A rental firm leases automated guided carts to warehouses and trade fairs. Its customers overload them, run them into kerbs and return them dirty. The firm needs a differential drive wheel unit: two driven wheels that carry the middle of the cart and steer it by turning at different speeds. Fitters work at the customer's site with hand tools. They must be able to change a worn wheel without opening any gearing, and the firm wants as few kinds of spare as possible. This is a middle-priced product, and years of service count for more than the lowest price.

The maker builds drives. It turns, mills, grinds and cuts gears, but cannot grind tooth flanks. Its suppliers cover castings, forgings, extrusions, sheet work, mouldings, heat treatment, plating and electronics.

| Need | Target or limit |
|---|---|
| Volume | 200 units a year |
| Wheels, as the cart's software expects | 200 mm diameter, 65 mm wide |
| Load | 3,000 N on each wheel; cart 1,000 kg in all, ramps of 5% |
| At each wheel | 100 rpm; 64 N m continuous, 128 N m peak |
| Supply | 48 V, 750 W motor output per wheel; 20 A, 40 A peak |
| Power lost | holds on the ramp; stops from full speed within 0.5 m on the level |
| Free play at the tread | 1 mm at most |
| Room | 580 mm over the wheels, 340 mm along travel |
| Ground clearance | 40 mm at least |
| Heaviest lift | 20 kg |
| Environment | indoors, 5 to 40 °C, IP54 |
| Chassis seats, each side | face 177 mm above the floor; M10 screws 132 and 171 mm from the centreline, 42.5 mm before and behind the axle; 6 mm dowels at 151.5 mm, also 42.5 mm before and behind |

**Design reasoning**

**What the wheels have to do**

On the ramp the cart needs 0.05 × 9,810 N for the slope and about 0.02 × 9,810 N for rolling, 687 N in all. That is 34 N m at each wheel, so 64 N m leaves room for acceleration. For abuse I add a sideways shove of half the wheel load, 1,500 N at the floor.

The 20 kg lift rules out one frame with both wheels, since I expect the pair to weigh over 30 kg. I make two separate modules and let the chassis join them. The second is the first turned half round, so every spare fits either side.

**Two motors in a 236 mm gap**

I put each gear case's inner face 14 mm inboard of the first screw row, so the cases stand 236 mm apart. A 750 W servo with brake and encoder comes to 186 mm. Two in line with the axle would need 372 mm, so the motors must lie side by side, one ahead of the axle and one behind.

A plain gear pair does not give that offset. At 105 mm centres and a ratio of 5.6, the large gear has a pitch radius of 89 mm and nearly touches the floor. With a 90-tooth gear of module 1 the centres shrink to 53 mm, which leaves 22 mm between two 84 mm motors and no room for connections. An idler solves it: 16, 52 and 90 teeth in line give 105 mm centres and 5.625:1. The motor sits 18 mm above the axle, so its underside is 76 mm off the floor.

At 3,000 rpm the wheel needs 30:1. For the remaining 5.333:1, a second spur pair with a 90 mm gear would put 128 / 0.045 = 2,840 N on one mesh. A planetary stage stays on the wheel axis and shares the load: an 18-tooth sun, three 30-tooth planets and a fixed 78-tooth ring see 128 / (3 × 0.024 × 2) = 890 N per mesh. The motor's 2.39 N m gives 2.39 × 30 × 0.9 = 64 N m at the wheel, and twice that for short peaks.

The external gears are case-hardened 16MnCr5, hobbed and left unground. The ring has only 3 mm of metal between tooth roots and screw holes, and quenching could pull it out of round. It is 42CrMo4, bought tempered and broached straight through.

I buy the stator and rotor and build the motor round them. A 16-tooth pinion has a root of 14.1 mm, so it cannot be fitted over the usual 14 mm shaft of a complete motor. Here it is cut on the rotor shaft. The stator is shrunk 0.1 mm into a finned extrusion, and a set screw locks it as well.

**The bearing goes inside the wheel**

If the wheel stood clear of the bearing housing, each side would grow by 38 mm and the unit would measure 594 mm. Instead the housing reaches 36 mm into a dished wheel, with 2 mm of air round it and 2 mm at its end.

Two 55 × 80 × 13 angular-contact bearings stand back to back on the carrier, which is also the output shaft and wheel flange. The tread's middle lies 15 mm outboard of the outer bearing's middle. Load and shove together bend the journal with 3,000 × 0.015 + 1,500 × 0.1 = 195 N m, or 12 MPa in 55 mm of solid steel. The weakest section, where the wheel's screw holes cross the thread relief, sees 14 MPa, or 42 with a notch factor of 3; 42CrMo4 bears some 400 in reversed bending. The bearings have a contact angle of 25 degrees. The outer pressure centre then lies 33.75 × tan 25° = 15.7 mm outboard of its bearing's middle, just beyond the tread's middle; at 15 degrees it would lie only 9 mm out.

A nut clamps both inner rings on a spacer ground 0.03 mm shorter than the measured gap. That costs bench time on every module but leaves nothing for a fitter to adjust. The nut's hardened outside is the seal's track, so it can be renewed with the seal.

The wheel core is sand-cast iron with a bonded polyurethane tread 12.5 mm thick. Ten M6 screws at 14 N m clamp with about 11.7 kN each. Friction then holds 10 × 11,700 × 0.15 × 0.021 = 370 N m, against a peak of 128.

At the chassis, load and shove tilt the module about the pad's outer edge with 3,000 × 0.0465 + 1,500 × 0.177 = 405 N m. The inner pair of M10 screws takes most of it, about 4 kN each, far below the 25 kN or so that a class 8.8 screw clamps with.

**Stopping**

A brake at the wheel would have to supply the full torque itself. A 4 N m spring brake on the motor shaft holds 4 × 30 = 120 N m through the gears, and the ramp asks for 25. The price is that a broken gear loses that wheel's brake. The other brake can hold the whole cart's 49 N m, but the cart may swing round the wheel it holds. The unit's instructions must therefore say that a cart which breaks down on a ramp has its driven wheels chocked before anyone works on it. They do not stop the swing; whether the cart gets a parking brake of its own is still to be asked of the firm.

**Making 400 of each housing**

Die-casting tools do not pay at this number, so the housings are milled or turned from 6061-T6. Bearing seats and dowel holes can then come from one set-up. In iron, the gear case, cover and bearing housing would add about 4.5 kg to a module of at least 16 kg and break the 20 kg limit. The motor shell has one section from end to end, which suits an extrusion. The core's dishes widen toward their mouths, so the pattern draws.

**Dirt, cables and spanners**

The five spigot joints have O-rings, both shafts have lip seals, and the gears are greased for life. Three phase leads and an earth lead, each 2.5 mm², run unjointed through a small hood and a gland to a 45 A plug. A second gland takes the encoder, temperature and brake cores to an M12 plug. Both glands lie in the space between the motors, away from kerbs.

The motor is built and its encoder zeroed on the bench, so a replacement needs no setting. The carrier is built up with its planets and goes into the bearing housing with its bearings, nut and ring gear. The sun shaft and idler go into the case, then the cover, the reducer, the motor and last the wheel. On site, ten screws free a wheel. Four M10 screws and two plugs free a module.

**Against the brief**

- Wheels: met, 200 × 65 mm.
- Load: the journal and the chassis screws hold by the sums above; bearings and tread are to be tested.
- Years of service, overload and kerbs: not shown. Tooth strength and bearing life must be worked out before release, from hours and worst loads that the firm has yet to give.
- Speed and torque: 100 rpm is met, 3,000 / 30. The 128 N m peak needs an efficiency of 128 / (2 × 2.39 × 30) = 0.89, and my 0.9 is assumed, so it must be measured; a shortfall calls for less drag in seals and grease, since a stronger motor would exceed the 750 W. 64 N m continuous depends on that and on the heat test below.
- Supply: met, 48 V, 750 W, 20 A and 40 A peak. Heat in the closed motor is to be tested; the only temperature sensor is on the encoder board, not in the winding, which must get one of its own.
- Holding on the ramp: met, 120 N m against 25, as long as the gears are whole.
- Stop: 2,400 N on 1,000 kg gives 0.23 m, plus 0.03 m while the brakes close. Met by calculation if the floor gives a grip of 0.4. These are holding brakes, and how many such stops they stand is to be tested.
- Free play: the teeth give 0.1 × 100/24 + 0.2 × 100/(45 × 5.333) = 0.5 mm. Whether bearings, key and hardening distortion stay within the other 0.5 mm is to be tested. The encoder sits on the motor and does not see this play. Unground flanks will also be louder.
- Room: met, 518 mm wide and 298 mm long.
- Ground clearance: met at 45 mm when new. Once tread wear and squash under load together reach 5 mm it is down to the limit, so the wheel is due then.
- Heaviest lift: met by estimate, 16 to 18 kg a module against 20; taking the wheel off first saves over 6 kg.
- IP54 and temperature: to be tested.
- Chassis seats: met, with threads 14 mm deep.
- Wheel change and spares: met; the gearing stays shut, and both sides share every piece.
- Volume: the processes suit 200 units a year. Price: not costed.

The modules bolt on rigidly, so the cart's castors must follow uneven floors.

design.py (build123d, millimetres) builds the pieces and their assembly, and ends with product, the parts list, where each made piece names the folder of its shop programs. Its other words: bodies: what moves as one, the first standing still; joins: how the copies of a body hold; joints: a tree, each at 0 in the pose drawn; couples: gears, screws, belts and cables; rolls: how it runs on the floor; cables: drawn only; order: each copy with the way it comes from, and how far; show: about six seconds of the product at work; stands: false if it is held, hung or bolted down; mounted: what a wall, door or bench holds; along: threaded on before the wire is fixed; part_of: the larger machine; yearly: how many are made in a year; spec: the ratings, loads, sizes and flows of such a product; drives: what moves each axis; tolerances: datums, sizes and fits that matter, by piece. Part 1 of 2:

FILE: design.py
"""Differential drive wheel unit for a guided vehicle: two like modules, each a 750 W servo motor with brake and
encoder, a spur offset stage, a planetary stage (30:1 in all) and a 200 x 65 polyurethane wheel.

A module is laid out with z along the wheel axis, outward from the gear case's inner face, x fore and aft, y up."""
import math

from build123d import *


def polar(radius, angle, centre=(0, 0)):
    return centre[0] + radius * math.cos(math.radians(angle)), centre[1] + radius * math.sin(math.radians(angle))


def bolt_circle(diameter, count, first=0):
    return [polar(diameter / 2, first + 360 * k / count) for k in range(count)]


def quartered(points):
    """The points, and the same again after each quarter turn."""
    return [(*[(x, y), (-y, x), (-x, -y), (y, -x)][k], *rest) for k in range(4) for x, y, *rest in points]


# ---- Fits and threads
CASE_GAP = 236  # between the two gear cases; the chassis sets it
SEAT = 0.01  # grip on a bearing's ring (k5 on shafts, N7 in bores), or the play of a ground sliding seat (h6)
PRESS = 0.02  # grip of a hub on its shaft, or of a hole on its dowel
SLIP = 0.04  # a spigot under its bore
PIN_PLAY = 0.02  # a hole that slides off its dowel (F7)
LEAD, SMALL_LEAD = 0.5, 0.3  # lead-in chamfers
EDGE_BREAK = 0.3  # the housings' square edges that a hand meets are broken so much before anodising; they are drawn sharp
PITCH = {3: 0.5, 4: 0.7, 5: 0.8, 6: 1, 10: 1.5, 16: 1.5, 55: 1.5}
CLEAR = {3: 3.4, 4: 4.5, 5: 5.5, 6: 6.6}
COUNTERBORE = {4: 8, 5: 10, 6: 11}
SPIGOT_L, CORD, CORD_Z, CORD_GROOVE_W, CORD_GROOVE_DEPTH = 6, 1.5, 2.8, 2.1, 1.15  # every spigot has an O-ring, stretched 2 to 3%, behind the land that centres it
CORD_LEAD_L, CORD_LEAD_ANGLE = 1.5, 20  # ISO 3601-2: each bore's mouth is 0.4 wider than the ring that enters it
CORD_LEAD = CORD_LEAD_L * math.tan(math.radians(CORD_LEAD_ANGLE))
PRY_D, PRY_REACH, PRY_DEPTH = 10, 3, 1.5  # opposite notches for two blades, in the joint faces of motor flange and cap

# ---- Gears, module 1, 20 degrees
# Each gear gives half of its mesh's play, which comes to 17 arc minutes at the wheel.
MODULE, PRESSURE_ANGLE, BACKLASH, SHIFT = 1, 20, 0.05, 0.3
PINION_TEETH, IDLER_TEETH, DRIVEN_TEETH = 16, 52, 90
SUN_TEETH, PLANET_TEETH, RING_TEETH, PLANETS = 18, 30, 78, 3
OFFSET_RATIO = DRIVEN_TEETH / PINION_TEETH
PLANETARY_RATIO = 1 + RING_TEETH / SUN_TEETH
IDLER_DISTANCE = MODULE * (DRIVEN_TEETH + IDLER_TEETH) / 2
MOTOR_DISTANCE = IDLER_DISTANCE + MODULE * (IDLER_TEETH + PINION_TEETH) / 2
MOTOR_RISE = 18  # of the motor axis over the wheel axis
TRAIN_ANGLE = 180 - math.degrees(math.asin(MOTOR_RISE / MOTOR_DISTANCE))
MOTOR_AT, IDLER_AT = polar(MOTOR_DISTANCE, TRAIN_ANGLE), polar(IDLER_DISTANCE, TRAIN_ANGLE)
PLANET_CIRCLE = MODULE * (SUN_TEETH + PLANET_TEETH)
PLANET_AT = bolt_circle(PLANET_CIRCLE, PLANETS)

# ---- Ball bearings: bore, outside, width
FRONT_BEARING, REAR_BEARING = (20, 42, 12), (12, 32, 10)
SUN_BEARING, PILOT_BEARING, IDLER_BEARING, MAIN_BEARING = (15, 32, 9), (8, 22, 7), (12, 24, 6), (55, 80, 13)
NEEDLE_BEARING, THRUST_WASHER = (10, 14, 12), (10, 24, 1)
MOTOR_SEAL, OUTPUT_SEAL = (20, 35, 7), (70, 85, 8)
IDLER_SHIM = (12, 18, 1)
WAVE_OD, WAVE_ID, WAVE_T, WAVE_H, WAVE_PRESS = 31.6, 26.4, 0.4, 1.6, 0.3  # 3 high when free; drawn WAVE_PRESS higher than its room
KEY_W, KEY_SHAFT_DEPTH, KEY_HUB_DEPTH, KEY_EDGE, KEYWAY_R, GEAR_KEY_L, BRAKE_KEY_L = 5, 3, 2.3, 0.25, 0.5, 16, 12  # DIN 6885; the hardened hub has a larger corner radius

# ---- Gear case
CASE_T, CASE_HALF_W, CASE_HALF_H, CASE_CORNER = 47, 56, 55, 10
NOSE_X, NOSE_HALF_H, NOSE_CORNER = -149, 44, 5
NOSE_TOP, NOSE_BOTTOM = MOTOR_RISE + NOSE_HALF_H, MOTOR_RISE - NOSE_HALF_H
BELLY = [(-85, NOSE_BOTTOM, 12), (-46, -CASE_HALF_H), (CASE_HALF_W, -CASE_HALF_H, -CASE_CORNER)]
PAD_Y, PAD_END, PAD_BLEND, PAD_GROOVE_W = 77, 62, 10, 42
PAD_START, PAD_LEDGE_Y = 3, 72  # the register along the pad's inner edge
EAVE_X, EAVE_Y = -70, 56  # the pad reaches out over the cover
PAD_HOLE_X, PAD_HOLE_Z, PAD_HOLE_PITCH = 42.5, 14, 39  # chassis face: 4 x M10, 2 x 6 H7
PAD_THREAD, PAD_THREAD_DEPTH, PAD_DOWEL, PAD_DOWEL_DEPTH = 10, 14, 6, 12
PAD_THREADS = [(x, PAD_HOLE_Z + z) for x in (-PAD_HOLE_X, PAD_HOLE_X) for z in (0, PAD_HOLE_PITCH)]
PAD_BOND, PAD_BOND_SINK = (PAD_HOLE_X, PAD_HOLE_Z), 1.2  # this thread's mouth is sunk wider and left bare; it earths the case to the chassis
PAD_DOWELS = [(x, PAD_HOLE_Z + PAD_HOLE_PITCH / 2) for x in (-PAD_HOLE_X, PAD_HOLE_X)]
FLOOR_Z, GEAR_ROOM_D, IDLER_ROOM_D, PINION_ROOM_D, PINION_HOLE_D, ROOM_BLEND = 15, 101, 57, 24, 22, 6
SUN_SEAT_DEPTH, PIN_SEAT_DEPTH, PILOT_DEPTH = SUN_BEARING[2] + WAVE_H, 7, 6.3
CASE_THREAD_DEPTH, MOTOR_THREAD_DEPTH, CASE_DOWEL_DEPTH = 15, 12, 9

# ---- Gear cover
COVER_T, COVER_X, COVER_CORNER = 13, -124, 4
COVER_SCREWS = [(-114, 46), (-114, -18), (-64, 46), (-64, -28)]
COVER_DOWELS, COVER_DOWEL = [(-114, 35), (49, -26)], (5, 20)
JACK_THREAD, COVER_HEAD_DEPTH = 5, 5.5
COVER_JACKS = [(-101, -18), (-53, 42), (49, -35)]  # they lie round the middle of the three pins and lift the cover square

# ---- Bearing housing, which nests in the wheel
HOUSING_Z = CASE_T + COVER_T
HOUSING_FLANGE_T, HOUSING_NOSE_D, HOUSING_L, HOUSING_HEAD_DEPTH = 11, 92, 52, 6.5
HOUSING_SPIGOT_D, HOUSING_JACKS = 100, [(49, 30), (-49, -30)]
HOUSING_SCREWS = [(x, y) for x in (-44, 44) for y in (-43, 43)]
INNER_MAIN_Z, MAIN_RIB_W, MAIN_RIB_D, HOUSING_MOUTH_D = 8, 6, 73, 80.5
OUTER_MAIN_Z = INNER_MAIN_Z + MAIN_BEARING[2] + MAIN_RIB_W

# ---- Planetary stage
RING_D, RING_W, RING_BOLT_CIRCLE, RING_THREAD_DEPTH = 99.5, 17, 91, 9.5  # three modules of rim lie under the holes; only its dowels locate it
RING_SCREWS, RING_DOWELS = bolt_circle(RING_BOLT_CIRCLE, 6, 30), bolt_circle(RING_BOLT_CIRCLE, 2)
RING_DOWEL, RING_DOWEL_DEPTH = (4, 16), 8
RING_DOWEL_HOLE, RING_DOWEL_POSITION = RING_DOWEL[0] + 0.05, 0.018  # the least play on an m6 dowel, 0.038, takes up the position zones of ring and housing
CARRIER_Z = HOUSING_Z - SPIGOT_L  # the floor of the planets' windows
RING_Z = CARRIER_Z - RING_W
CARRIER_D, CARRIER_T, CARRIER_SHOULDER_D, CARRIER_BORE, WINDOW_D = 70, 13, 62, 26, 34
CARRIER_SEAT_Z = SPIGOT_L + INNER_MAIN_Z
PILOT_SEAT_DEPTH, PILOT_RELIEF_D, PILOT_RELIEF_DEPTH = 8, 15, 9.5
PLANET_W, PLANET_PIN, PLANET_PIN_DEPTH, PLANET_PIN_SUNK = 14.8, (10, 32), 10.5, 1.5  # each pin is pressed to the floor of its hole
PLANET_PIN_BORE, PLANET_BORE = PLANET_PIN[0] - 1.5 * PRESS, NEEDLE_BEARING[1] - PRESS  # a drawn cup takes an N6 bore and an h6 pin
PLATE_T, PLATE_BORE, POST_THREAD_DEPTH, COUNTERSINK_D = 5, 28, 13, 11.2
PLATE_PIN_HOLE, PLANET_PIN_POSITION = PLANET_PIN[0] + 0.03, 0.015  # plate and carrier each take half of the play as their position zone
PLANET_PIN_END_PLAY = 0.3
PLATE_PIN_DEPTH = PLATE_T - PLANET_PIN_SUNK + PLANET_PIN_END_PLAY  # the plate's holes are blind, so no pin can walk out into the driven gear
POSTS = bolt_circle(56, PLANETS, 180 / PLANETS)
SUN_Z = FLOOR_Z - SUN_BEARING[2]
SUN_W, SUN_STEP_D, SUN_STEP_L = 20.5, 11.5, 1.5

# ---- The main bearings' preload
# The nut clamps both inner rings and the spacer solid against the carrier's shoulder, with 80 N m (9 kN) and thread locker, which seals its thread.
# The spacer is ground to the gap measured between the two seated bearings, less PRELOAD; over half of that is left when the housing is 50 K warmer.
PRELOAD = 0.03
PRELOAD_SPACER = (MAIN_BEARING[0] + 0.1, CARRIER_SHOULDER_D, MAIN_RIB_W - PRELOAD)
PRELOAD_SPACER_Z = CARRIER_SEAT_Z + MAIN_BEARING[2]
NUT_Z = PRELOAD_SPACER_Z + PRELOAD_SPACER[2] + MAIN_BEARING[2]
NUT_THREAD, NUT_L, NUT_PILOT_L, NUT_NOSE_L = 55, 13, 6, 0.5  # M55 x 1.5; the plain part of its bore centres it on the journal
NUT_LEAD_D, NUT_LEAD_L = 66.4, 4  # DIN 3760: the cone that opens the seal's lips
NUT_PINS, NUT_PIN_D, NUT_PIN_DEPTH = bolt_circle(62, 4), 3, 4  # for a face spanner
JOURNAL_END, JOURNAL_LEAD_L, THREAD_RELIEF_D, THREAD_RELIEF_W = 50, 0.8, 52.6, 2.5

# ---- Offset stage
DRIVEN_HUB_D, DRIVEN_HUB_L, DRIVEN_RIM_Z, DRIVEN_W, DRIVEN_BLEND = 24, 18, 2, 12, 1
DRIVEN_HOLES, DRIVEN_HOLE_D = bolt_circle(54, 6, 30), 18
IDLER_Z, IDLER_W, IDLER_RIB_D, IDLER_SEAT_D = FLOOR_Z + IDLER_SHIM[2], 14, 21, IDLER_BEARING[1] - PRESS  # its outer rings turn under the load: a tight seat, for bearings with C3 play
PIN_D, PIN_COLLAR_D, PIN_END_PLAY = IDLER_BEARING[0] - SEAT, 15, 0.3  # h6: the inner rings stand still and slide on
PIN_SEAT_D = PIN_D - PRESS

# ---- Wheel
WHEEL_D, WHEEL_W, WHEEL_Z, WHEEL_TURN = 200, 65, 76, 8
CORE_D, CORE_EDGE, TREAD_EDGE_R = 175, 1.5, 6
RIM_MOUTH_D, RIM_ROOT_D, HUB_ROOT_D, HUB_D, HUB_END, WEB_BLEND = 147, 131, 87, 78, 63, 3
WEB_INNER, WEB_OUTER = 21, 47
RECESS_D, RECESS_DEPTH = 96, 38  # takes the bearing housing
SCREW_WELL_D, SCREW_WELL_Z = 59, 55
WHEEL_SPIGOT_D, WHEEL_SPIGOT_L, WHEEL_THREAD_DEPTH, CENTRE_HOLE_D = 30, 21, 15, 4
WHEEL_SCREWS = bolt_circle(42, 10)
OUTPUT_FACE_Z = WHEEL_Z + RECESS_DEPTH - CARRIER_Z

# ---- Motor; z runs negative from the flange's face
MOTOR_W, MOTOR_CORNER, NOTCH, NOTCH_R, EDGE_R = 84, 5, 27, 6, 0.8
FLANGE_T, PILOT_D, FLANGE_SCREWS = 13, 73, quartered([(34.8, 34.8)])  # NEMA 34: 73 pilot, 69.6 square
WASHER = (6.4, 12, 1.6)
MOTOR_SCREWS = [(MOTOR_AT[0] + x, MOTOR_AT[1] + y) for x, y in FLANGE_SCREWS]
MOTOR_SEAL_Z, FRONT_BEARING_Z, FLANGE_BORE, FLANGE_RELIEF_D, FLANGE_HEAD_DEPTH = -3, -6, 30, 36, 5
SHELL_L, FIN_GROOVES, FIN_GROOVE_W, FIN_GROOVE_DEPTH = 109, (13.5, 18.5, 23.5), 2.5, 2
SHELL_SCREWS, SHELL_THREAD_DEPTH = quartered([(36, 23)]), 11
SHELL_BORE, SHELL_SOCKET_DEPTH, LOCK_SCREW_Z = 70, 6.5, -61.5
REAR_Z = -FLANGE_T - SHELL_L
REAR_SQUARE_L, REAR_L, REAR_D, REAR_BLEND, REAR_SPOT_D = 22, 38, 78, 1.5, 7.3
BRAKE_ROOM_D, BRAKE_SEAT, REAR_SEAT, REAR_BORE = 66, 24, 35, 16  # depths from the rear housing's joint
BRAKE_SCREWS, STANDOFFS, BRAKE_LEAD_AT = bolt_circle(46, 3), bolt_circle(46, 2, 90), (-23, 0)
BRAKE_PILOT_L, BRAKE_DOWEL, BRAKE_DOWEL_AT, BRAKE_DOWEL_DEPTH = 4, (4, 24), polar(23, 60), 5
BRAKE_LEAD_D, BRAKE_HEAD_DEPTH, REAR_THREAD_DEPTH, GAUGE_PLUG_Z = 6, 6, 8, -6.5
CAP_Z = REAR_Z - REAR_L
CAP_FLANGE_T, CAP_L, CAP_D, CAP_ROOM_D, CAP_WALL = 9, 26, 67, 60, 2.5
CAP_SCREW_CIRCLE, CAP_SCALLOP_D = 71, 7
CAP_SCREWS = bolt_circle(CAP_SCREW_CIRCLE, 4, 45)
CAP_BOSS_X, CAP_BOSS_W, CAP_BLEND, CAP_ROOT_BLEND, CAP_GLAND_Z = 40, 28, 3.5, 1.5, -14
PRY_OUT = PRY_D / 2 - PRY_REACH
FLANGE_PRIES, CAP_PRIES = bolt_circle(MOTOR_W + 2 * PRY_OUT, 2, 90), bolt_circle(REAR_D + 2 * PRY_OUT, 2)

# ---- Inside the motor
STATOR_Z, STACK_L, STATOR_BORE, END_WINDING_L, WINDING_OD, WINDING_ID, SLOTS = -101, 70, 43.2, 9, 67, 47, 12
STATOR_SHRINK = 0.1  # the shell grows 0.06 more than the stator at 100 C
STATOR_SEAT_BAND = (-0.03, 0)  # M7, for a stack that is bought to js7: the hot shell still grips it
ROTOR_D, ROTOR_BORE, ROTOR_PRESS, ROTOR_OVERHANG, POLES = 42, 22, 0.03, 1, 10
ROTOR_Z, ROTOR_L = STATOR_Z - ROTOR_OVERHANG, STACK_L + 2 * ROTOR_OVERHANG
NECK_D, NECK_Z, SEAL_LEAD_D, SEAL_LEAD_L = 14, 7, 17.6, 3.3
SHAFT_COLLAR_D, SHAFT_BODY_D, STUB_D, STUB_L = 25, 18, 8, 7.5
BRAKE_Z, BRAKE_D, BRAKE_L, BRAKE_BORE = REAR_Z - BRAKE_SEAT, 64, 28, 15
BRAKE_COIL_L, BRAKE_GAP, BRAKE_ARMATURE_T, BRAKE_DISC_T, BRAKE_DISC_D = 17, 0.2, 3.5, 4, 50
BRAKE_HUB_D, BRAKE_HUB_AF, BRAKE_HUB_L, BRAKE_HUB_PLAY = 24, 20, 16, 0.06  # its square enters the disc before the rear bearing meets its seat
BRAKE_SLEEVES, BRAKE_SLEEVE_D, BRAKE_THREAD_DEPTH = bolt_circle(57, 3, 60), 5, 9
BRAKE_KEY_Z = BRAKE_Z + BRAKE_L - BRAKE_HUB_L / 2
REAR_BEARING_Z = REAR_Z - REAR_SEAT
SPACER_Z = REAR_BEARING_Z + REAR_BEARING[2]
SPACER_BORE, SPACER_D, SPACER_L = BRAKE_BORE + 0.1, 18, BRAKE_Z + BRAKE_L - BRAKE_HUB_L - SPACER_Z
STUB_Z = REAR_BEARING_Z - LEAD
HOLDER_D, HOLDER_L, HOLDER_SOCKET, HOLDER_VENT_D, MAGNET = 11, 14, 8.5, 4, (6, 3)
MAGNET_POCKET_D = MAGNET[0] + 0.05
STANDOFF_L, STANDOFF_STUD, STANDOFF_AF = 8, 6, 5.5
BOARD_D, BOARD_W, BOARD_T, BOARD_HOLE_D = 55, 34, 1.6, 3.2
BOARD_Z = CAP_Z - SPIGOT_L - STANDOFF_L - BOARD_T

# ---- Terminal box: x up, y toward the flange, z away from the shell
BOX_Z, BOX_W, BOX_H, BOX_CORNER_R, GASKET_T = -102, 36, 28.5, 3, 1.5
BOX_SCREWS, BOX_NOTCH_W, BOX_NOTCH_DEPTH, BOX_THREAD_DEPTH = [(14, 14), (14, -14), (-14, -14)], 7.5, 4.5, 6
BOX_FOOT_D, BOX_FOOT_H, GASKET_HOLE_D = 5.5, 1.2, 5.6  # the feet stop the gasket's squeeze at a fifth, and earth the box on spots left bare
BOX_BOSS_ANGLE, BOX_BOSS_REACH, BOX_BOSS_W, BOX_GLAND_Z = 135, 22, 24, 13
BOX_WALL, BOX_BOSS_WALL, BOX_ROOF, BOX_POST_D, BOX_ROOM_R = 2.5, 7, 7, 8.5, 3.5
LEAD_HOLE_Y, LEAD_HOLE_D = -11, 8
LEAD_BUSH_BORE, LEAD_BUSH_GRIP = 6.5, 0.08  # the bush stops on the rear housing's spigot
SHELL_WALL = (MOTOR_W - PILOT_D) / 2
EARTH_REACH, EARTH_THREAD, EARTH_WASHER, EARTH_WASHER_TEETH = -11, 4, (4.3, 8, 0.5), 14  # on the gland's line; the lug's seat on the shell is left bare
EARTH_AT = polar(EARTH_REACH, BOX_BOSS_ANGLE)
LUG_HOLE, LUG_W, LUG_T, LUG_REACH, LUG_TUBE, LUG_BORE, LUG_BARREL = 4.3, 8, 1.6, 14, 4.2, 2.6, 7  # tube lug for 2.5 mm2 and M4
GLAND_THREAD, GLAND_THREAD_L, GLAND_AF, GLAND_H, GLAND_BORE = 16, 7, 19, 23, 10  # M16 x 1.5
GLAND_INSERT_L, GLAND_HOLES = 8, bolt_circle(5, 4)  # one hole for each power lead
POWER_PLUG, SIGNAL_PLUG = (16, 16, 25), (15, 42)
POWER_CABLE_D, POWER_BEND, POWER_STRAIGHT, SIGNAL_CABLE_D, SIGNAL_BEND, TAIL = 9, 30, 12, 7, 25, 4
PHASE_D, PHASE_BEND, SIGNAL_CORES_D, BRAKE_WIRE_D, SOCKET_H = 2.7, 8.5, 4, 1.2, 4.2
PHASE_CIRCLE, PHASE_SPREAD, PHASE_ROOT_R, PHASE_TURN_REACH, EARTH_TURN_REACHES = 3.3, 5, 27, 12, (8.4, 13.3)  # the leads' way from winding and lug to the gland

UP, DOWN = (Align.CENTER, Align.CENTER, Align.MIN), (Align.CENTER, Align.CENTER, Align.MAX)


# ======================================================================= Sketches and features that pieces share
def corners(points, closed=True):
    """Lines and arcs through the points. A third number rounds that corner or, if negative, chamfers it.
    Gives (x, y, r) for each end: r is the radius of the arc that leads there, positive anticlockwise, or 0."""
    ends = []
    for k, (x, y, *size) in enumerate(points):
        if not size or not closed and k in (0, len(points) - 1):
            ends.append((x, y, 0))
            continue
        here = Vector(x, y)
        back, on = [(Vector(*p[:2]) - here).normalized() for p in (points[k - 1], points[(k + 1) % len(points)])]
        reach = size[0] / math.tan(math.radians(back.get_angle(on)) / 2) if size[0] > 0 else -size[0]
        a, b = here + back * reach, here + on * reach
        ends += [(a.X, a.Y, 0), (b.X, b.Y, math.copysign(size[0], on.cross(back).Z) if size[0] > 0 else 0)]
    return ends


def outline(points, plane=Plane.XY):
    ends = corners(points)
    with BuildSketch(plane) as sketch:
        with BuildLine():
            for a, b in zip(ends, ends[1:] + ends[:1]):
                if b[2]:
                    RadiusArc(a[:2], b[:2], -b[2])
                elif math.dist(a[:2], b[:2]) > 1e-6:
                    Line(a[:2], b[:2])
        make_face()
    return sketch.sketch


def section(points):
    """Half the section of a turned shape, as (radius, z)."""
    return outline(points, Plane.XZ)


def hole(d, depth, lead=0):
    """A hole down from each current location, with a lead-in."""
    Cylinder(d / 2, depth, align=DOWN, mode=Mode.SUBTRACT)
    if lead:
        Cone(d / 2 - lead, d / 2 + lead, 2 * lead, align=DOWN, mode=Mode.SUBTRACT)


def socket(d, depth):
    """A bore for a spigot, with the cone that eases its O-ring in."""
    hole(d, depth)
    Cone(d / 2, d / 2 + CORD_LEAD, CORD_LEAD_L, align=DOWN, mode=Mode.SUBTRACT)


def socket_mouth(d, z, way):
    """The same cone as (radius, z), for a bore that runs this way along z."""
    return [(d / 2 + CORD_LEAD, z), (d / 2, z + way * CORD_LEAD_L)]


def drill_depth(size, depth):
    return round(depth + 1.6 * PITCH[size], 1)


def ream_drill(d):
    return round(d - 0.2, 1)


def tapped(size, depth):
    """A blind thread, drilled deeper for the tap's lead."""
    hole(size, depth)
    hole(size - PITCH[size], drill_depth(size, depth))


def dowel_hole(d, depth):
    """A blind hole, drilled a millimetre deeper than it is reamed."""
    hole(d, depth)
    hole(ream_drill(d), depth + 1)


def on_top(points, z):
    return Locations(*[(x, y, z) for x, y in points])


def underneath(points, z):
    return Locations(*[Pos(x, y, z) * Rot(180, 0, 0) for x, y in points])


def spigot(d, root, way):
    """From root to end of a spigot that points this way along z, with its O-ring groove."""
    r, near, far = (d - SLIP) / 2, CORD_Z - CORD_GROOVE_W / 2, CORD_Z + CORD_GROOVE_W / 2
    floor, steps = d / 2 - CORD_GROOVE_DEPTH, (near, near, far, far)
    return [(r, root), *[(x, root + way * z) for x, z in zip((r, floor, floor, r), steps)], (r, root + way * SPIGOT_L, -LEAD)]


def tip_radius(teeth, shift=0):
    return MODULE * (teeth / 2 + 1 + shift)


def tooth_flank(teeth, shift=0, internal=False):
    """(radius, angle from the tooth's middle) up one involute flank. An internal gear's gaps are drawn as teeth."""
    pitch, pressure = MODULE * teeth / 2, math.radians(PRESSURE_ANGLE)
    base, involute = pitch * math.cos(pressure), lambda a: math.tan(a) - a
    root = pitch - MODULE * (1 if internal else 1.25 - shift)
    tip = pitch + MODULE * (1.25 if internal else 1 + shift)
    thickness = MODULE * (math.pi / 2 + 2 * shift * math.tan(pressure)) + (BACKLASH if internal else -BACKLASH)
    angle = lambda r: math.degrees(thickness / (2 * pitch) + involute(pressure) - involute(math.acos(min(base / r, 1))))
    start = max(root, base)
    return [(r, angle(r)) for r in [root] * (root < base) + [start, (start + tip) / 2, tip]]


def gear_outline(teeth, shift=0, internal=False, z=0):
    """A tooth stands on +x."""
    flank, step = tooth_flank(teeth, shift, internal), 360 / teeth
    with BuildSketch(Plane.XY.offset(z)) as sketch:
        with BuildLine():
            for k in range(teeth):
                middle = step * (k + internal / 2)
                rising, falling = [[polar(r, middle + side * a) for r, a in flank] for side in (-1, 1)]
                for points in (rising, falling):
                    ThreePointArc(*points[-3:])
                    if len(points) > 3:
                        Line(*points[:2])
                ThreePointArc(rising[-1], polar(flank[-1][0], middle), falling[-1])
                ThreePointArc(falling[0], polar(flank[0][0], middle + step / 2), polar(flank[0][0], middle + step - flank[0][1]))
        make_face()
    return sketch.sketch


def tooth_ends(tip, z):
    """The section that is chamfered off the ends of teeth which slide into mesh."""
    return section([(tip - 2 * LEAD, z + LEAD), (tip + LEAD, z + LEAD), (tip + LEAD, z - 2 * LEAD)])


def keyway(shaft_d, middle, length):
    """The outline of a shaft's keyway, on its floor, facing +x."""
    with BuildSketch(Plane((shaft_d / 2 - KEY_SHAFT_DEPTH, 0, middle), (0, 0, 1), (1, 0, 0))) as sketch:
        SlotOverall(length, KEY_W)
    return sketch.sketch


# ======================================================================= Gearbox
CASE_OUTLINE = [
    (NOSE_X, NOSE_TOP, -NOSE_CORNER), (NOSE_X, NOSE_BOTTOM, -NOSE_CORNER), *BELLY, (CASE_HALF_W, PAD_Y),
    (PAD_GROOVE_W / 2, PAD_Y), (PAD_GROOVE_W / 2, NOSE_TOP, PAD_BLEND), (-PAD_GROOVE_W / 2, NOSE_TOP, PAD_BLEND),
    (-PAD_GROOVE_W / 2, PAD_Y), (-CASE_HALF_W, PAD_Y), (-CASE_HALF_W, NOSE_TOP, PAD_BLEND)]


GEAR_ROOMS = [((0, 0), GEAR_ROOM_D), (IDLER_AT, IDLER_ROOM_D), (MOTOR_AT, PINION_ROOM_D)]


def gear_room():
    with BuildSketch(Plane.XY.offset(FLOOR_Z)) as room:
        for centre, d in GEAR_ROOMS:
            with Locations(centre):
                Circle(d / 2)
        cusps = [v for v in room.vertices() if sum(math.dist((v.X, v.Y), centre) < d / 2 + 1e-3 for centre, d in GEAR_ROOMS) > 1]
        fillet(cusps, ROOM_BLEND)
    return room.sketch


def make_gear_case():
    with BuildPart() as case:
        extrude(outline(CASE_OUTLINE), amount=PAD_END, dir=(0, 0, 1))
        with BuildSketch(Plane.XY.offset(CASE_T)):  # the cover's face, under the pad's eave
            Polygon((NOSE_X, PAD_Y), (NOSE_X, -PAD_Y), (CASE_HALF_W, -PAD_Y), (CASE_HALF_W, EAVE_Y), (EAVE_X, EAVE_Y), (EAVE_X, PAD_Y), align=None)
        extrude(amount=PAD_END - CASE_T, mode=Mode.SUBTRACT)
        with Locations((0, PAD_LEDGE_Y, 0)):
            Box(2 * CASE_HALF_W, PAD_Y - PAD_LEDGE_Y, PAD_START, align=(Align.CENTER, Align.MIN, Align.MIN), mode=Mode.SUBTRACT)
        extrude(gear_room(), amount=CASE_T - FLOOR_Z, dir=(0, 0, 1), mode=Mode.SUBTRACT)
        with on_top([(0, 0)], FLOOR_Z):
            hole(SUN_BEARING[1], SUN_SEAT_DEPTH, LEAD)
        with on_top([IDLER_AT], FLOOR_Z):
            hole(PIN_SEAT_D, PIN_SEAT_DEPTH, LEAD)
        with underneath([MOTOR_AT], 0):
            socket(PILOT_D, PILOT_DEPTH)
            hole(PINION_HOLE_D, FLOOR_Z)
        with underneath(MOTOR_SCREWS, 0):
            tapped(6, MOTOR_THREAD_DEPTH)
        with on_top(COVER_SCREWS, CASE_T):
            tapped(5, CASE_THREAD_DEPTH)
        with on_top(HOUSING_SCREWS, CASE_T):
            tapped(6, CASE_THREAD_DEPTH)
        with on_top(COVER_DOWELS, CASE_T):
            dowel_hole(COVER_DOWEL[0] - PRESS, CASE_DOWEL_DEPTH)
        with Locations(*[Pos(x, PAD_Y, z) * Rot(-90, 0, 0) for x, z in PAD_THREADS]):
            tapped(PAD_THREAD, PAD_THREAD_DEPTH)
            hole(PAD_THREAD, 1, LEAD)
        with Locations(Pos(PAD_BOND[0], PAD_Y, PAD_BOND[1]) * Rot(-90, 0, 0)):
            hole(PAD_THREAD, 1, PAD_BOND_SINK)
        with Locations(*[Pos(x, PAD_Y, z) * Rot(-90, 0, 0) for x, z in PAD_DOWELS]):
            dowel_hole(PAD_DOWEL, PAD_DOWEL_DEPTH)
    return case.part


COVER_OUTLINE = [(COVER_X, CASE_HALF_H, -COVER_CORNER), (COVER_X, NOSE_BOTTOM, -COVER_CORNER), *BELLY, (CASE_HALF_W, CASE_HALF_H)]


def make_gear_cover():
    with BuildPart() as cover:
        extrude(outline(COVER_OUTLINE), amount=COVER_T, dir=(0, 0, 1))
        chamfer(cover.edges().group_by(Axis.Z)[-1], LEAD)
        with on_top([(0, 0)], COVER_T):
            socket(HOUSING_SPIGOT_D, COVER_T)
        with on_top(COVER_SCREWS, COVER_T):
            hole(CLEAR[5], COVER_T)
            hole(COUNTERBORE[5], COVER_HEAD_DEPTH)
        with on_top(HOUSING_SCREWS, COVER_T):
            hole(CLEAR[6], COVER_T)
        with on_top(COVER_DOWELS, COVER_T):
            hole(COVER_DOWEL[0] + PIN_PLAY, COVER_T)
        with on_top(COVER_JACKS, COVER_T):
            hole(JACK_THREAD, COVER_T)
        with underneath([IDLER_AT], 0):
            hole(PIN_D + PIN_PLAY, PIN_SEAT_DEPTH, LEAD)
    return cover.part


HOUSING_OUTLINE = [(x * CASE_HALF_W, y * CASE_HALF_H, -CASE_CORNER) for x, y in ((1, 1), (-1, 1), (-1, -1), (1, -1))]
HOUSING_NOSE = [(HOUSING_NOSE_D / 2, HOUSING_L, -1), (HOUSING_NOSE_D / 2, HOUSING_FLANGE_T)]
MAIN_SEAT_R = (MAIN_BEARING[1] - PRESS) / 2
HOUSING_OUTER_BORE = [
    (OUTPUT_SEAL[1] / 2, HOUSING_L, -LEAD), (OUTPUT_SEAL[1] / 2, HOUSING_L - OUTPUT_SEAL[2]), (MAIN_SEAT_R, HOUSING_L - OUTPUT_SEAL[2], -LEAD),
    (MAIN_SEAT_R, OUTER_MAIN_Z), (MAIN_RIB_D / 2, OUTER_MAIN_Z)]
HOUSING_INNER_BORE = [
    (HOUSING_MOUTH_D / 2, -SPIGOT_L), (HOUSING_MOUTH_D / 2, INNER_MAIN_Z - 1), (MAIN_SEAT_R, INNER_MAIN_Z),
    (MAIN_SEAT_R, OUTER_MAIN_Z - MAIN_RIB_W), (MAIN_RIB_D / 2, OUTER_MAIN_Z - MAIN_RIB_W)]


def make_bearing_housing():
    with BuildPart() as housing:
        extrude(outline(HOUSING_OUTLINE), amount=HOUSING_FLANGE_T, dir=(0, 0, 1))
        with on_top([(0, 0)], HOUSING_FLANGE_T):
            hole(RING_BOLT_CIRCLE, HOUSING_FLANGE_T)
        revolve(section([*spigot(HOUSING_SPIGOT_D, 0, -1), *HOUSING_INNER_BORE, *HOUSING_OUTER_BORE[::-1], *HOUSING_NOSE, (HOUSING_NOSE_D / 2, 0)]), Axis.Z)
        with on_top(HOUSING_SCREWS, HOUSING_FLANGE_T):
            hole(CLEAR[6], HOUSING_FLANGE_T)
            hole(COUNTERBORE[6], HOUSING_HEAD_DEPTH)
        with on_top(HOUSING_JACKS, HOUSING_FLANGE_T):
            hole(JACK_THREAD, HOUSING_FLANGE_T)
        with underneath(RING_SCREWS, -SPIGOT_L):
            tapped(4, RING_THREAD_DEPTH)
        with underneath(RING_DOWELS, -SPIGOT_L):
            dowel_hole(RING_DOWEL[0] - PRESS, RING_DOWEL_DEPTH)
    return housing.part


def make_ring_gear():
    """Cut from tempered steel and not quenched, so it stays round; its hollow flanks see 580 MPa at peak torque, and bear 700."""
    with BuildPart() as ring:
        Cylinder(RING_D / 2, RING_W, align=UP)
        chamfer(ring.edges().filter_by(GeomType.CIRCLE), LEAD)
        extrude(gear_outline(RING_TEETH, internal=True), amount=RING_W, dir=(0, 0, 1), mode=Mode.SUBTRACT)
        with on_top(RING_SCREWS, RING_W):
            hole(CLEAR[4], RING_W)
        with on_top(RING_DOWELS, RING_W):
            hole(RING_DOWEL_HOLE, RING_W)
    return ring.part


JOURNAL_R, PILOT_SEAT_R = (MAIN_BEARING[0] + SEAT) / 2, (PILOT_BEARING[1] - SEAT) / 2
CARRIER_END = [
    ((WHEEL_SPIGOT_D - SLIP) / 2, OUTPUT_FACE_Z + WHEEL_SPIGOT_L, -0.8), ((WHEEL_SPIGOT_D - SLIP) / 2, OUTPUT_FACE_Z, 0.4),
    (NUT_THREAD / 2, OUTPUT_FACE_Z, -1), (NUT_THREAD / 2, JOURNAL_END + THREAD_RELIEF_W)]
THREAD_RELIEF = [(THREAD_RELIEF_D / 2, JOURNAL_END + THREAD_RELIEF_W), (THREAD_RELIEF_D / 2, JOURNAL_END)]
CARRIER_JOURNAL = [(JOURNAL_R - SMALL_LEAD, JOURNAL_END), (JOURNAL_R, JOURNAL_END - JOURNAL_LEAD_L), (JOURNAL_R, CARRIER_SEAT_Z, 0.4), (CARRIER_SHOULDER_D / 2, CARRIER_SEAT_Z)]
CARRIER_DISC = [(CARRIER_SHOULDER_D / 2, CARRIER_T), (CARRIER_D / 2, CARRIER_T, -LEAD)]
CARRIER_INSIDE = [
    (CARRIER_BORE / 2, -RING_W), (CARRIER_BORE / 2, 0), (PILOT_SEAT_R, 0, -LEAD), (PILOT_SEAT_R, PILOT_SEAT_DEPTH),
    (PILOT_RELIEF_D / 2, PILOT_SEAT_DEPTH), (PILOT_RELIEF_D / 2, PILOT_RELIEF_DEPTH)]


def make_carrier():
    """Planet carrier, output shaft and wheel flange in one."""
    end = OUTPUT_FACE_Z + WHEEL_SPIGOT_L
    with BuildPart() as carrier:
        revolve(section([
            (0, end - CENTRE_HOLE_D / 2), (CENTRE_HOLE_D / 2, end), *CARRIER_END, *THREAD_RELIEF, *CARRIER_JOURNAL, *CARRIER_DISC,
            (CARRIER_D / 2, -RING_W), *CARRIER_INSIDE, (0, PILOT_RELIEF_DEPTH)]), Axis.Z)
        with on_top(PLANET_AT, 0):
            hole(WINDOW_D, RING_W)
        with underneath(PLANET_AT, 0):
            dowel_hole(PLANET_PIN_BORE, PLANET_PIN_DEPTH)
        with underneath(POSTS, -RING_W):
            tapped(5, POST_THREAD_DEPTH)
        with on_top(WHEEL_SCREWS, OUTPUT_FACE_Z):
            tapped(6, WHEEL_THREAD_DEPTH)
    return carrier.part


def make_preload_spacer():
    """Stands between the main bearings' inner rings."""
    bore, outside, length = PRELOAD_SPACER
    with BuildPart() as spacer:
        Cylinder(outside / 2, length, align=UP)
        with Locations((0, 0, length), Rot(180, 0, 0)):
            hole(bore, length, SMALL_LEAD)
    return spacer.part


TRACK_R, TRACK_Z, NUT_PILOT_R = OUTPUT_SEAL[0] / 2, NUT_NOSE_L + NUT_LEAD_L, JOURNAL_R + PIN_PLAY / 2
NUT_NOSE = [(CARRIER_SHOULDER_D / 2, 0), (CARRIER_SHOULDER_D / 2, NUT_NOSE_L), (NUT_LEAD_D / 2, NUT_NOSE_L), (TRACK_R, TRACK_Z)]
NUT_PILOT = [(NUT_PILOT_R, 0, -LEAD), (NUT_PILOT_R, NUT_PILOT_L)]


def make_bearing_nut():
    """Locks the main bearings. Its hardened outside is the output seal's track, which no bearing passes and which is renewed with the seal."""
    with BuildPart() as nut:
        revolve(section([*NUT_NOSE, (TRACK_R, NUT_L, -LEAD), (NUT_THREAD / 2, NUT_L), (NUT_THREAD / 2, NUT_PILOT_L), *NUT_PILOT[::-1]]), Axis.Z)
        with on_top(NUT_PINS, NUT_L):
            hole(NUT_PIN_D, NUT_PIN_DEPTH)
    return nut.part


def make_carrier_plate():
    with BuildPart() as plate:
        Cylinder(CARRIER_D / 2, PLATE_T, align=UP)
        with on_top([(0, 0)], PLATE_T):
            hole(PLATE_BORE, PLATE_T)
        with on_top(PLANET_AT, PLATE_T):
            hole(PLATE_PIN_HOLE, PLATE_PIN_DEPTH, LEAD)
        with underneath(POSTS, 0):
            CounterSinkHole(CLEAR[5] / 2, COUNTERSINK_D / 2, PLATE_T, 90)
    return plate.part


def make_planet():
    with BuildPart() as planet:
        extrude(gear_outline(PLANET_TEETH), amount=PLANET_W, dir=(0, 0, 1))
        with Locations((0, 0, PLANET_W), Rot(180, 0, 0)):
            hole(PLANET_BORE, PLANET_W, LEAD)
    return planet.part


SUN_TEETH_Z = SUN_BEARING[2] + DRIVEN_HUB_L
SUN_PILOT_Z = SUN_TEETH_Z + SUN_W + SUN_STEP_L
SUN_KEY_Z = SUN_BEARING[2] + DRIVEN_HUB_L / 2
SUN_JOURNAL = [((SUN_BEARING[0] + SEAT) / 2, 0, -LEAD), ((SUN_BEARING[0] + SEAT) / 2, SUN_TEETH_Z)]
SUN_PILOT = [
    ((PILOT_BEARING[0] - SEAT) / 2, SUN_PILOT_Z + PILOT_BEARING[2], -LEAD), ((PILOT_BEARING[0] - SEAT) / 2, SUN_PILOT_Z),
    (SUN_STEP_D / 2, SUN_PILOT_Z), (SUN_STEP_D / 2, SUN_TEETH_Z + SUN_W)]


def make_sun_shaft():
    with BuildPart() as shaft:
        revolve(section([(0, 0), *SUN_JOURNAL, *SUN_PILOT[::-1], (0, SUN_PILOT[0][1])]), Axis.Z)
        extrude(gear_outline(SUN_TEETH, z=SUN_TEETH_Z), amount=SUN_W, dir=(0, 0, 1))
        revolve(tooth_ends(tip_radius(SUN_TEETH), SUN_TEETH_Z + SUN_W), Axis.Z, mode=Mode.SUBTRACT)
        extrude(keyway(SUN_BEARING[0], SUN_KEY_Z, GEAR_KEY_L), amount=KEY_W, mode=Mode.SUBTRACT)
    return shaft.part


def hub_keyway():
    floor = SUN_BEARING[0] / 2 + KEY_HUB_DEPTH
    return outline([(0, -KEY_W / 2), (floor, -KEY_W / 2, KEYWAY_R), (floor, KEY_W / 2, KEYWAY_R), (0, KEY_W / 2)])


def make_driven_gear():
    with BuildPart() as gear:
        extrude(gear_outline(DRIVEN_TEETH, SHIFT, z=DRIVEN_RIM_Z), amount=DRIVEN_W, dir=(0, 0, 1))
        hub, top, web = DRIVEN_HUB_D / 2, DRIVEN_RIM_Z + DRIVEN_W, DRIVEN_HUB_D / 2 + 2 * DRIVEN_BLEND
        revolve(section([(0, 0), (hub, 0), (hub, DRIVEN_RIM_Z, DRIVEN_BLEND), (web, DRIVEN_RIM_Z), (web, top), (hub, top, DRIVEN_BLEND), (hub, DRIVEN_HUB_L), (0, DRIVEN_HUB_L)]), Axis.Z)
        with on_top([(0, 0)], DRIVEN_HUB_L):
            hole(SUN_BEARING[0], DRIVEN_HUB_L, LEAD)
        with on_top(DRIVEN_HOLES, DRIVEN_HUB_L):
            hole(DRIVEN_HOLE_D, DRIVEN_HUB_L)
        extrude(hub_keyway(), amount=DRIVEN_HUB_L, dir=(0, 0, 1), mode=Mode.SUBTRACT)
    return gear.part


def make_idler():
    with BuildPart() as idler:
        extrude(gear_outline(IDLER_TEETH, -SHIFT), amount=IDLER_W, dir=(0, 0, 1))
        with Locations((0, 0, IDLER_W), Rot(180, 0, 0)):
            hole(IDLER_SEAT_D, IDLER_BEARING[2], LEAD)
            hole(IDLER_RIB_D, IDLER_W)
    return idler.part


PIN_Z = FLOOR_Z - PIN_SEAT_DEPTH  # pressed to the floor of its seat
PIN_COLLAR_Z, PIN_COLLAR_END = IDLER_Z + IDLER_W + PIN_END_PLAY - PIN_Z, CASE_T - PIN_END_PLAY - PIN_Z
PIN_L = CASE_T + PIN_SEAT_DEPTH - LEAD - PIN_Z
PIN_FOOT = [(PIN_D / 2, 0, -LEAD), (PIN_D / 2, PIN_COLLAR_Z), (PIN_COLLAR_D / 2, PIN_COLLAR_Z)]
PIN_HEAD = [(PIN_D / 2, PIN_L, -LEAD), (PIN_D / 2, PIN_COLLAR_END), (PIN_COLLAR_D / 2, PIN_COLLAR_END)]


def make_idler_pin():
    with BuildPart() as pin:
        revolve(section([(0, 0), *PIN_FOOT, *PIN_HEAD[::-1], (0, PIN_L)]), Axis.Z)
    return pin.part


# ======================================================================= Wheel
CORE_OUTER_DISH = [(HUB_D / 2, HUB_END, 1), (HUB_ROOT_D / 2, WEB_OUTER, WEB_BLEND), (RIM_ROOT_D / 2, WEB_OUTER, WEB_BLEND), (RIM_MOUTH_D / 2, WHEEL_W, 1)]
CORE_INNER_DISH = [(RIM_MOUTH_D / 2, 0, 1), (RIM_ROOT_D / 2, WEB_INNER, WEB_BLEND)]
CORE_RIM = [(CORE_D / 2, WHEEL_W, -CORE_EDGE), (CORE_D / 2, 0, -CORE_EDGE)]
CORE_RECESS = [(RECESS_D / 2, WEB_INNER, -1), (RECESS_D / 2, RECESS_DEPTH, 0.8), (WHEEL_SPIGOT_D / 2, RECESS_DEPTH, -0.8)]
CORE_WELL = [(SCREW_WELL_D / 2, HUB_END, -LEAD), (SCREW_WELL_D / 2, SCREW_WELL_Z), (WHEEL_SPIGOT_D / 2, SCREW_WELL_Z)]


def make_wheel_core():
    with BuildPart() as core:
        revolve(section([*CORE_OUTER_DISH, *CORE_RIM, *CORE_INNER_DISH, *CORE_RECESS, *CORE_WELL[::-1]]), Axis.Z)
        with on_top(WHEEL_SCREWS, SCREW_WELL_Z):
            hole(CLEAR[6], SCREW_WELL_Z)
    return core.part


def make_tread():
    low, high = CORE_EDGE, WHEEL_W - CORE_EDGE
    with BuildPart() as tread:
        revolve(section([(CORE_D / 2, low), (WHEEL_D / 2, low, TREAD_EDGE_R), (WHEEL_D / 2, high, TREAD_EDGE_R), (CORE_D / 2, high)]), Axis.Z)
    return tread.part


# ======================================================================= Motor
HALF = MOTOR_W / 2
FLANGE_OUTLINE = quartered([(HALF, HALF, -MOTOR_CORNER)])
CORNER_NOTCH = [(HALF, NOTCH, EDGE_R), (NOTCH, NOTCH, NOTCH_R), (NOTCH, HALF, EDGE_R)]  # room for the flange screws' key
REAR_OUTLINE = quartered(CORNER_NOTCH)
FINNED_SIDE = [
    point for y in sorted([*FIN_GROOVES, *(-g for g in FIN_GROOVES)])
    for point in ((HALF, y - FIN_GROOVE_W / 2), (HALF - FIN_GROOVE_DEPTH, y - FIN_GROOVE_W / 2), (HALF - FIN_GROOVE_DEPTH, y + FIN_GROOVE_W / 2), (HALF, y + FIN_GROOVE_W / 2))]
SHELL_OUTLINE = quartered(FINNED_SIDE + CORNER_NOTCH)[len(FINNED_SIDE):]  # the terminal box's side is plain
FLANGE_FRONT_BORE = [(MOTOR_SEAL[1] / 2, SPIGOT_L, -LEAD), (MOTOR_SEAL[1] / 2, MOTOR_SEAL_Z), (FLANGE_BORE / 2, MOTOR_SEAL_Z)]
FRONT_SEAT_R = (FRONT_BEARING[1] - SEAT) / 2
FLANGE_BACK_BORE = [
    (FRONT_SEAT_R, -FLANGE_T - SPIGOT_L, -LEAD), (FRONT_SEAT_R, FRONT_BEARING_Z), (FLANGE_RELIEF_D / 2, FRONT_BEARING_Z),
    (FLANGE_RELIEF_D / 2, FRONT_BEARING_Z + 1), (FLANGE_BORE / 2, FRONT_BEARING_Z + 1)]


def make_motor_flange():
    with BuildPart() as flange:
        extrude(outline(FLANGE_OUTLINE), amount=FLANGE_T, dir=(0, 0, -1))
        hole(SHELL_BORE, FLANGE_T)
        revolve(section([*spigot(PILOT_D, 0, 1), *FLANGE_FRONT_BORE, *FLANGE_BACK_BORE[::-1], *spigot(PILOT_D, -FLANGE_T, -1)[::-1]]), Axis.Z)
        with on_top(FLANGE_SCREWS, 0):
            hole(CLEAR[6], FLANGE_T)
        with on_top(SHELL_SCREWS, 0):
            hole(CLEAR[4], FLANGE_T)
            hole(COUNTERBORE[4], FLANGE_HEAD_DEPTH)
        with on_top(FLANGE_PRIES, 0):
            hole(PRY_D, PRY_DEPTH)
    return flange.part


STATOR_DEPTH = STATOR_Z + STACK_L - REAR_Z  # from the shell's rear end to the stator's shoulder
STATOR_SEAT_R = (PILOT_D - STATOR_SHRINK) / 2
SHELL_REAR_BORE = [
    *socket_mouth(PILOT_D, 0, 1), (PILOT_D / 2, SHELL_SOCKET_DEPTH), (STATOR_SEAT_R, SHELL_SOCKET_DEPTH + 2 * LEAD), (STATOR_SEAT_R, STATOR_DEPTH)]


def shell_side(x, y, side=1):
    """A place on the shell's inner side (outer, if side is -1), given as in the terminal box; z = 0 at the shell's rear end."""
    return Plane((side * HALF, x, BOX_Z - REAR_Z + y), (0, 1, 0), (side, 0, 0)).location


def make_motor_shell():
    with BuildPart() as shell:
        extrude(outline(SHELL_OUTLINE), amount=SHELL_L, dir=(0, 0, 1))
        with on_top([(0, 0)], SHELL_L):
            hole(SHELL_BORE, SHELL_L)
            socket(PILOT_D, SHELL_SOCKET_DEPTH)
        revolve(section([(0, -1), (PILOT_D / 2 + 1, -1), (PILOT_D / 2 + 1, 0), *SHELL_REAR_BORE, (0, STATOR_DEPTH)]), Axis.Z, mode=Mode.SUBTRACT)
        with on_top(SHELL_SCREWS, SHELL_L):
            hole(4 - PITCH[4], SHELL_L)  # extruded screw ports
            hole(4, SHELL_THREAD_DEPTH)
        with underneath(SHELL_SCREWS, 0):
            hole(4, SHELL_THREAD_DEPTH)
        with Locations(*[shell_side(x, y) for x, y in BOX_SCREWS]):
            tapped(3, BOX_THREAD_DEPTH)
        with Locations(shell_side(*EARTH_AT)):
            hole(EARTH_THREAD, HALF / 2)
        with Locations(shell_side(0, LEAD_HOLE_Y)):
            hole(LEAD_HOLE_D, HALF / 2)
        with Locations(shell_side(0, LOCK_SCREW_Z - BOX_Z, -1)):
            hole(4, HALF / 2)
    return shell.part


BRAKE_PILOT_R = (BRAKE_D + SLIP) / 2
REAR_INSIDE = [
    (BRAKE_ROOM_D / 2, SPIGOT_L, -LEAD), (BRAKE_ROOM_D / 2, BRAKE_PILOT_L - BRAKE_SEAT + 4 * LEAD), (BRAKE_PILOT_R, BRAKE_PILOT_L - BRAKE_SEAT),
    (BRAKE_PILOT_R, -BRAKE_SEAT), (REAR_BEARING[1] / 2, -BRAKE_SEAT, -LEAD), (REAR_BEARING[1] / 2, -REAR_SEAT - WAVE_H), (REAR_BORE / 2, -REAR_SEAT - WAVE_H)]
REAR_BARREL = [(REAR_D / 2, -REAR_L), (REAR_D / 2, -REAR_SQUARE_L, REAR_BLEND)]
REAR_END = -REAR_L - SPIGOT_L

GAUGE_PLUG = Pos(HALF, 0, GAUGE_PLUG_Z) * Rot(0, 90, 0)


def make_rear_housing():
    with BuildPart() as housing:
        extrude(outline(REAR_OUTLINE), amount=REAR_SQUARE_L, dir=(0, 0, -1))
        hole(SHELL_BORE, REAR_SQUARE_L)
        revolve(section([
            *spigot(PILOT_D, 0, 1), *REAR_INSIDE, (REAR_BORE / 2, REAR_END), *spigot(CAP_ROOM_D, -REAR_L, -1)[::-1], *REAR_BARREL,
            (REAR_D / 2 + REAR_BLEND, -REAR_SQUARE_L), (REAR_D / 2, 0)]), Axis.Z)
        with underneath(SHELL_SCREWS, -REAR_L):
            hole(REAR_SPOT_D, REAR_L - REAR_SQUARE_L)
            hole(CLEAR[4], REAR_L)
        with underneath([BRAKE_DOWEL_AT], REAR_END):
            hole(BRAKE_DOWEL[0] - PRESS, REAR_SEAT)
        with underneath(BRAKE_SCREWS, REAR_END):
            hole(CLEAR[4], REAR_SEAT)
            hole(COUNTERBORE[4], BRAKE_HEAD_DEPTH)
        with underneath([BRAKE_LEAD_AT], REAR_END):
            hole(BRAKE_LEAD_D, REAR_SEAT)
        with underneath(STANDOFFS, REAR_END):
            tapped(3, REAR_THREAD_DEPTH)
        with underneath(CAP_SCREWS, -REAR_L):
            tapped(3, REAR_THREAD_DEPTH)
        with Locations(GAUGE_PLUG):  # a feeler wire reaches the brake's air gap
            hole(3, HALF / 2)
    return housing.part


def cap_outline(d, z=0, blend=CAP_BLEND):
    with BuildSketch(Plane.XY.offset(z)) as sketch:
        Circle(d / 2)
        Rectangle(CAP_BOSS_X, CAP_BOSS_W, align=(Align.MIN, Align.CENTER))
        fillet([v for v in sketch.vertices() if abs(math.hypot(v.X, v.Y) - d / 2) < 1e-3 and v.X > 0], blend)
    return sketch.sketch


def make_encoder_cap():
    with BuildPart() as cap:
        Cylinder(REAR_D, CAP_FLANGE_T, align=DOWN)  # trimmed to the flange once the barrel is blended into it
        extrude(cap_outline(CAP_D, -CAP_FLANGE_T), amount=CAP_L - CAP_FLANGE_T, dir=(0, 0, -1))
        fillet(cap.faces().filter_by(Plane.XY).sort_by(Axis.Z)[1].inner_wires().edges(), CAP_ROOT_BLEND)
        extrude(cap_outline(REAR_D), amount=CAP_L, dir=(0, 0, -1), mode=Mode.INTERSECT)
        chamfer(cap.edges().group_by(Axis.Z)[0], LEAD)
        with underneath(CAP_SCREWS, -CAP_L):
            hole(CAP_SCALLOP_D, CAP_L - CAP_FLANGE_T)
        socket(CAP_ROOM_D, CAP_L - CAP_WALL)
        with on_top(CAP_PRIES, 0):
            hole(PRY_D, PRY_DEPTH)
        with on_top(CAP_SCREWS, 0):
            hole(CLEAR[3], CAP_FLANGE_T)
        with Locations(Pos(CAP_BOSS_X, 0, CAP_GLAND_Z) * Rot(0, 90, 0)):
            hole(GLAND_THREAD, CAP_BOSS_X / 2)
    return cap.part


def boss_point(reach, aside):
    return polar(aside, BOX_BOSS_ANGLE + 90, polar(reach, BOX_BOSS_ANGLE))


BOX_HALF = BOX_W / 2
BOSS_ROOT = BOX_HALF * math.sqrt(2) - BOX_BOSS_W / 2  # where the gland's boss leaves the box's sides
BOX_OUTLINE = [
    (-BOX_HALF, -BOX_HALF, BOX_CORNER_R), (BOX_HALF, -BOX_HALF, BOX_CORNER_R), (BOX_HALF, BOX_HALF, BOX_CORNER_R),
    (*boss_point(BOSS_ROOT, -BOX_BOSS_W / 2), NOTCH_R), (*boss_point(BOX_BOSS_REACH, -BOX_BOSS_W / 2), 1),
    (*boss_point(BOX_BOSS_REACH, BOX_BOSS_W / 2), 1), (*boss_point(BOSS_ROOT, BOX_BOSS_W / 2), NOTCH_R)]
ROOM = BOX_HALF - BOX_WALL
ROOM_CUT = (BOX_BOSS_REACH - BOX_BOSS_WALL) * math.sqrt(2) - ROOM
BOX_GLAND = Pos(*boss_point(BOX_BOSS_REACH, 0), BOX_GLAND_Z) * Rot(0, 0, BOX_BOSS_ANGLE) * Rot(0, 90, 0)


def box_room():
    with BuildSketch() as room:
        Polygon((-ROOM, -ROOM), (ROOM, -ROOM), (ROOM, ROOM), (-ROOM_CUT, ROOM), (-ROOM, ROOM_CUT), align=None)
        with Locations(*BOX_SCREWS):
            Circle(BOX_POST_D / 2, mode=Mode.SUBTRACT)
        fillet(room.vertices(), BOX_ROOM_R)
    return room.sketch


def make_terminal_box():
    """A hood that turns the power leads toward their gland; they have no joint under it."""
    with BuildPart() as box:
        extrude(outline(BOX_OUTLINE), amount=BOX_H, dir=(0, 0, 1))
        chamfer(box.edges().group_by(Axis.Z)[-1], LEAD)
        extrude(box_room(), amount=BOX_H - BOX_ROOF, dir=(0, 0, 1), mode=Mode.SUBTRACT)
        with BuildSketch(Plane.XY.offset(BOX_H)):  # the screw heads sit in open corners
            with Locations(*[(x * (1 + BOX_NOTCH_W / 2 / abs(x)), y * (1 + BOX_NOTCH_W / 2 / abs(y))) for x, y in BOX_SCREWS]):
                RectangleRounded(2 * BOX_NOTCH_W, 2 * BOX_NOTCH_W, BOX_NOTCH_W / 2)
        extrude(amount=-BOX_NOTCH_DEPTH, mode=Mode.SUBTRACT)
        with on_top(BOX_SCREWS, 0):
            Cylinder(BOX_FOOT_D / 2, BOX_FOOT_H, align=DOWN)
        with on_top(BOX_SCREWS, BOX_H):
            hole(CLEAR[3], BOX_H + BOX_FOOT_H)
        with Locations(BOX_GLAND):
            hole(GLAND_THREAD, BOX_BOSS_WALL + 4)
    return box.part


def make_box_gasket():
    with BuildPart() as gasket:
        extrude(outline(BOX_OUTLINE), amount=GASKET_T, dir=(0, 0, 1))
        extrude(box_room(), amount=GASKET_T, dir=(0, 0, 1), mode=Mode.SUBTRACT)
        with on_top(BOX_SCREWS, GASKET_T):
            hole(GASKET_HOLE_D, GASKET_T)
    return gasket.part


PINION_R, FRONT_R, REAR_R = tip_radius(PINION_TEETH, SHIFT), (FRONT_BEARING[0] + SEAT) / 2, (REAR_BEARING[0] + SEAT) / 2
COLLAR_Z = FRONT_BEARING_Z - FRONT_BEARING[2]
SHAFT_FRONT = [
    (NECK_D / 2, IDLER_Z), (NECK_D / 2, NECK_Z), (SEAL_LEAD_D / 2, NECK_Z), (FRONT_R, NECK_Z - SEAL_LEAD_L), (FRONT_R, COLLAR_Z), (SHAFT_COLLAR_D / 2, COLLAR_Z)]
SHAFT_BACK = [
    ((STUB_D - SLIP) / 2, STUB_Z - STUB_L, -LEAD), ((STUB_D - SLIP) / 2, STUB_Z), (REAR_R, STUB_Z, -LEAD), (REAR_R, SPACER_Z),
    ((BRAKE_BORE - SEAT) / 2, SPACER_Z, -0.3), ((BRAKE_BORE - SEAT) / 2, BRAKE_Z + BRAKE_L), (SHAFT_BODY_D / 2, BRAKE_Z + BRAKE_L),
    (SHAFT_BODY_D / 2, ROTOR_Z), ((ROTOR_BORE + ROTOR_PRESS) / 2, ROTOR_Z, -LEAD), ((ROTOR_BORE + ROTOR_PRESS) / 2, ROTOR_Z + ROTOR_L), (SHAFT_COLLAR_D / 2, ROTOR_Z + ROTOR_L)]


def make_rotor_shaft():
    """The pinion is cut on its end; z = 0 lies in the motor flange's face."""
    with BuildPart() as shaft:
        revolve(section([(0, IDLER_Z), *SHAFT_FRONT, *SHAFT_BACK[::-1], (0, STUB_Z - STUB_L)]), Axis.Z)
        extrude(gear_outline(PINION_TEETH, SHIFT, z=IDLER_Z), amount=IDLER_W, dir=(0, 0, 1))
        revolve(tooth_ends(PINION_R, IDLER_Z + IDLER_W), Axis.Z, mode=Mode.SUBTRACT)
        extrude(keyway(BRAKE_BORE, BRAKE_KEY_Z, BRAKE_KEY_L), amount=KEY_W, mode=Mode.SUBTRACT)
    return shaft.part


def make_brake_spacer():
    """Keeps the brake's hub against the shaft's shoulder; the rear bearing holds it."""
    with BuildPart() as spacer:
        Cylinder(SPACER_D / 2, SPACER_L, align=UP)
        with on_top([(0, 0)], SPACER_L):
            hole(SPACER_BORE, SPACER_L, SMALL_LEAD)
    return spacer.part


def make_magnet_holder():
    """Brass keeps the shaft's steel out of the magnet's field."""
    with BuildPart() as holder:
        Cylinder(HOLDER_D / 2, HOLDER_L, align=DOWN)
        hole(STUB_D, HOLDER_SOCKET, SMALL_LEAD)
        hole(HOLDER_VENT_D, HOLDER_L)
        with underneath([(0, 0)], -HOLDER_L):
            hole(MAGNET_POCKET_D, MAGNET[1])
    return holder.part
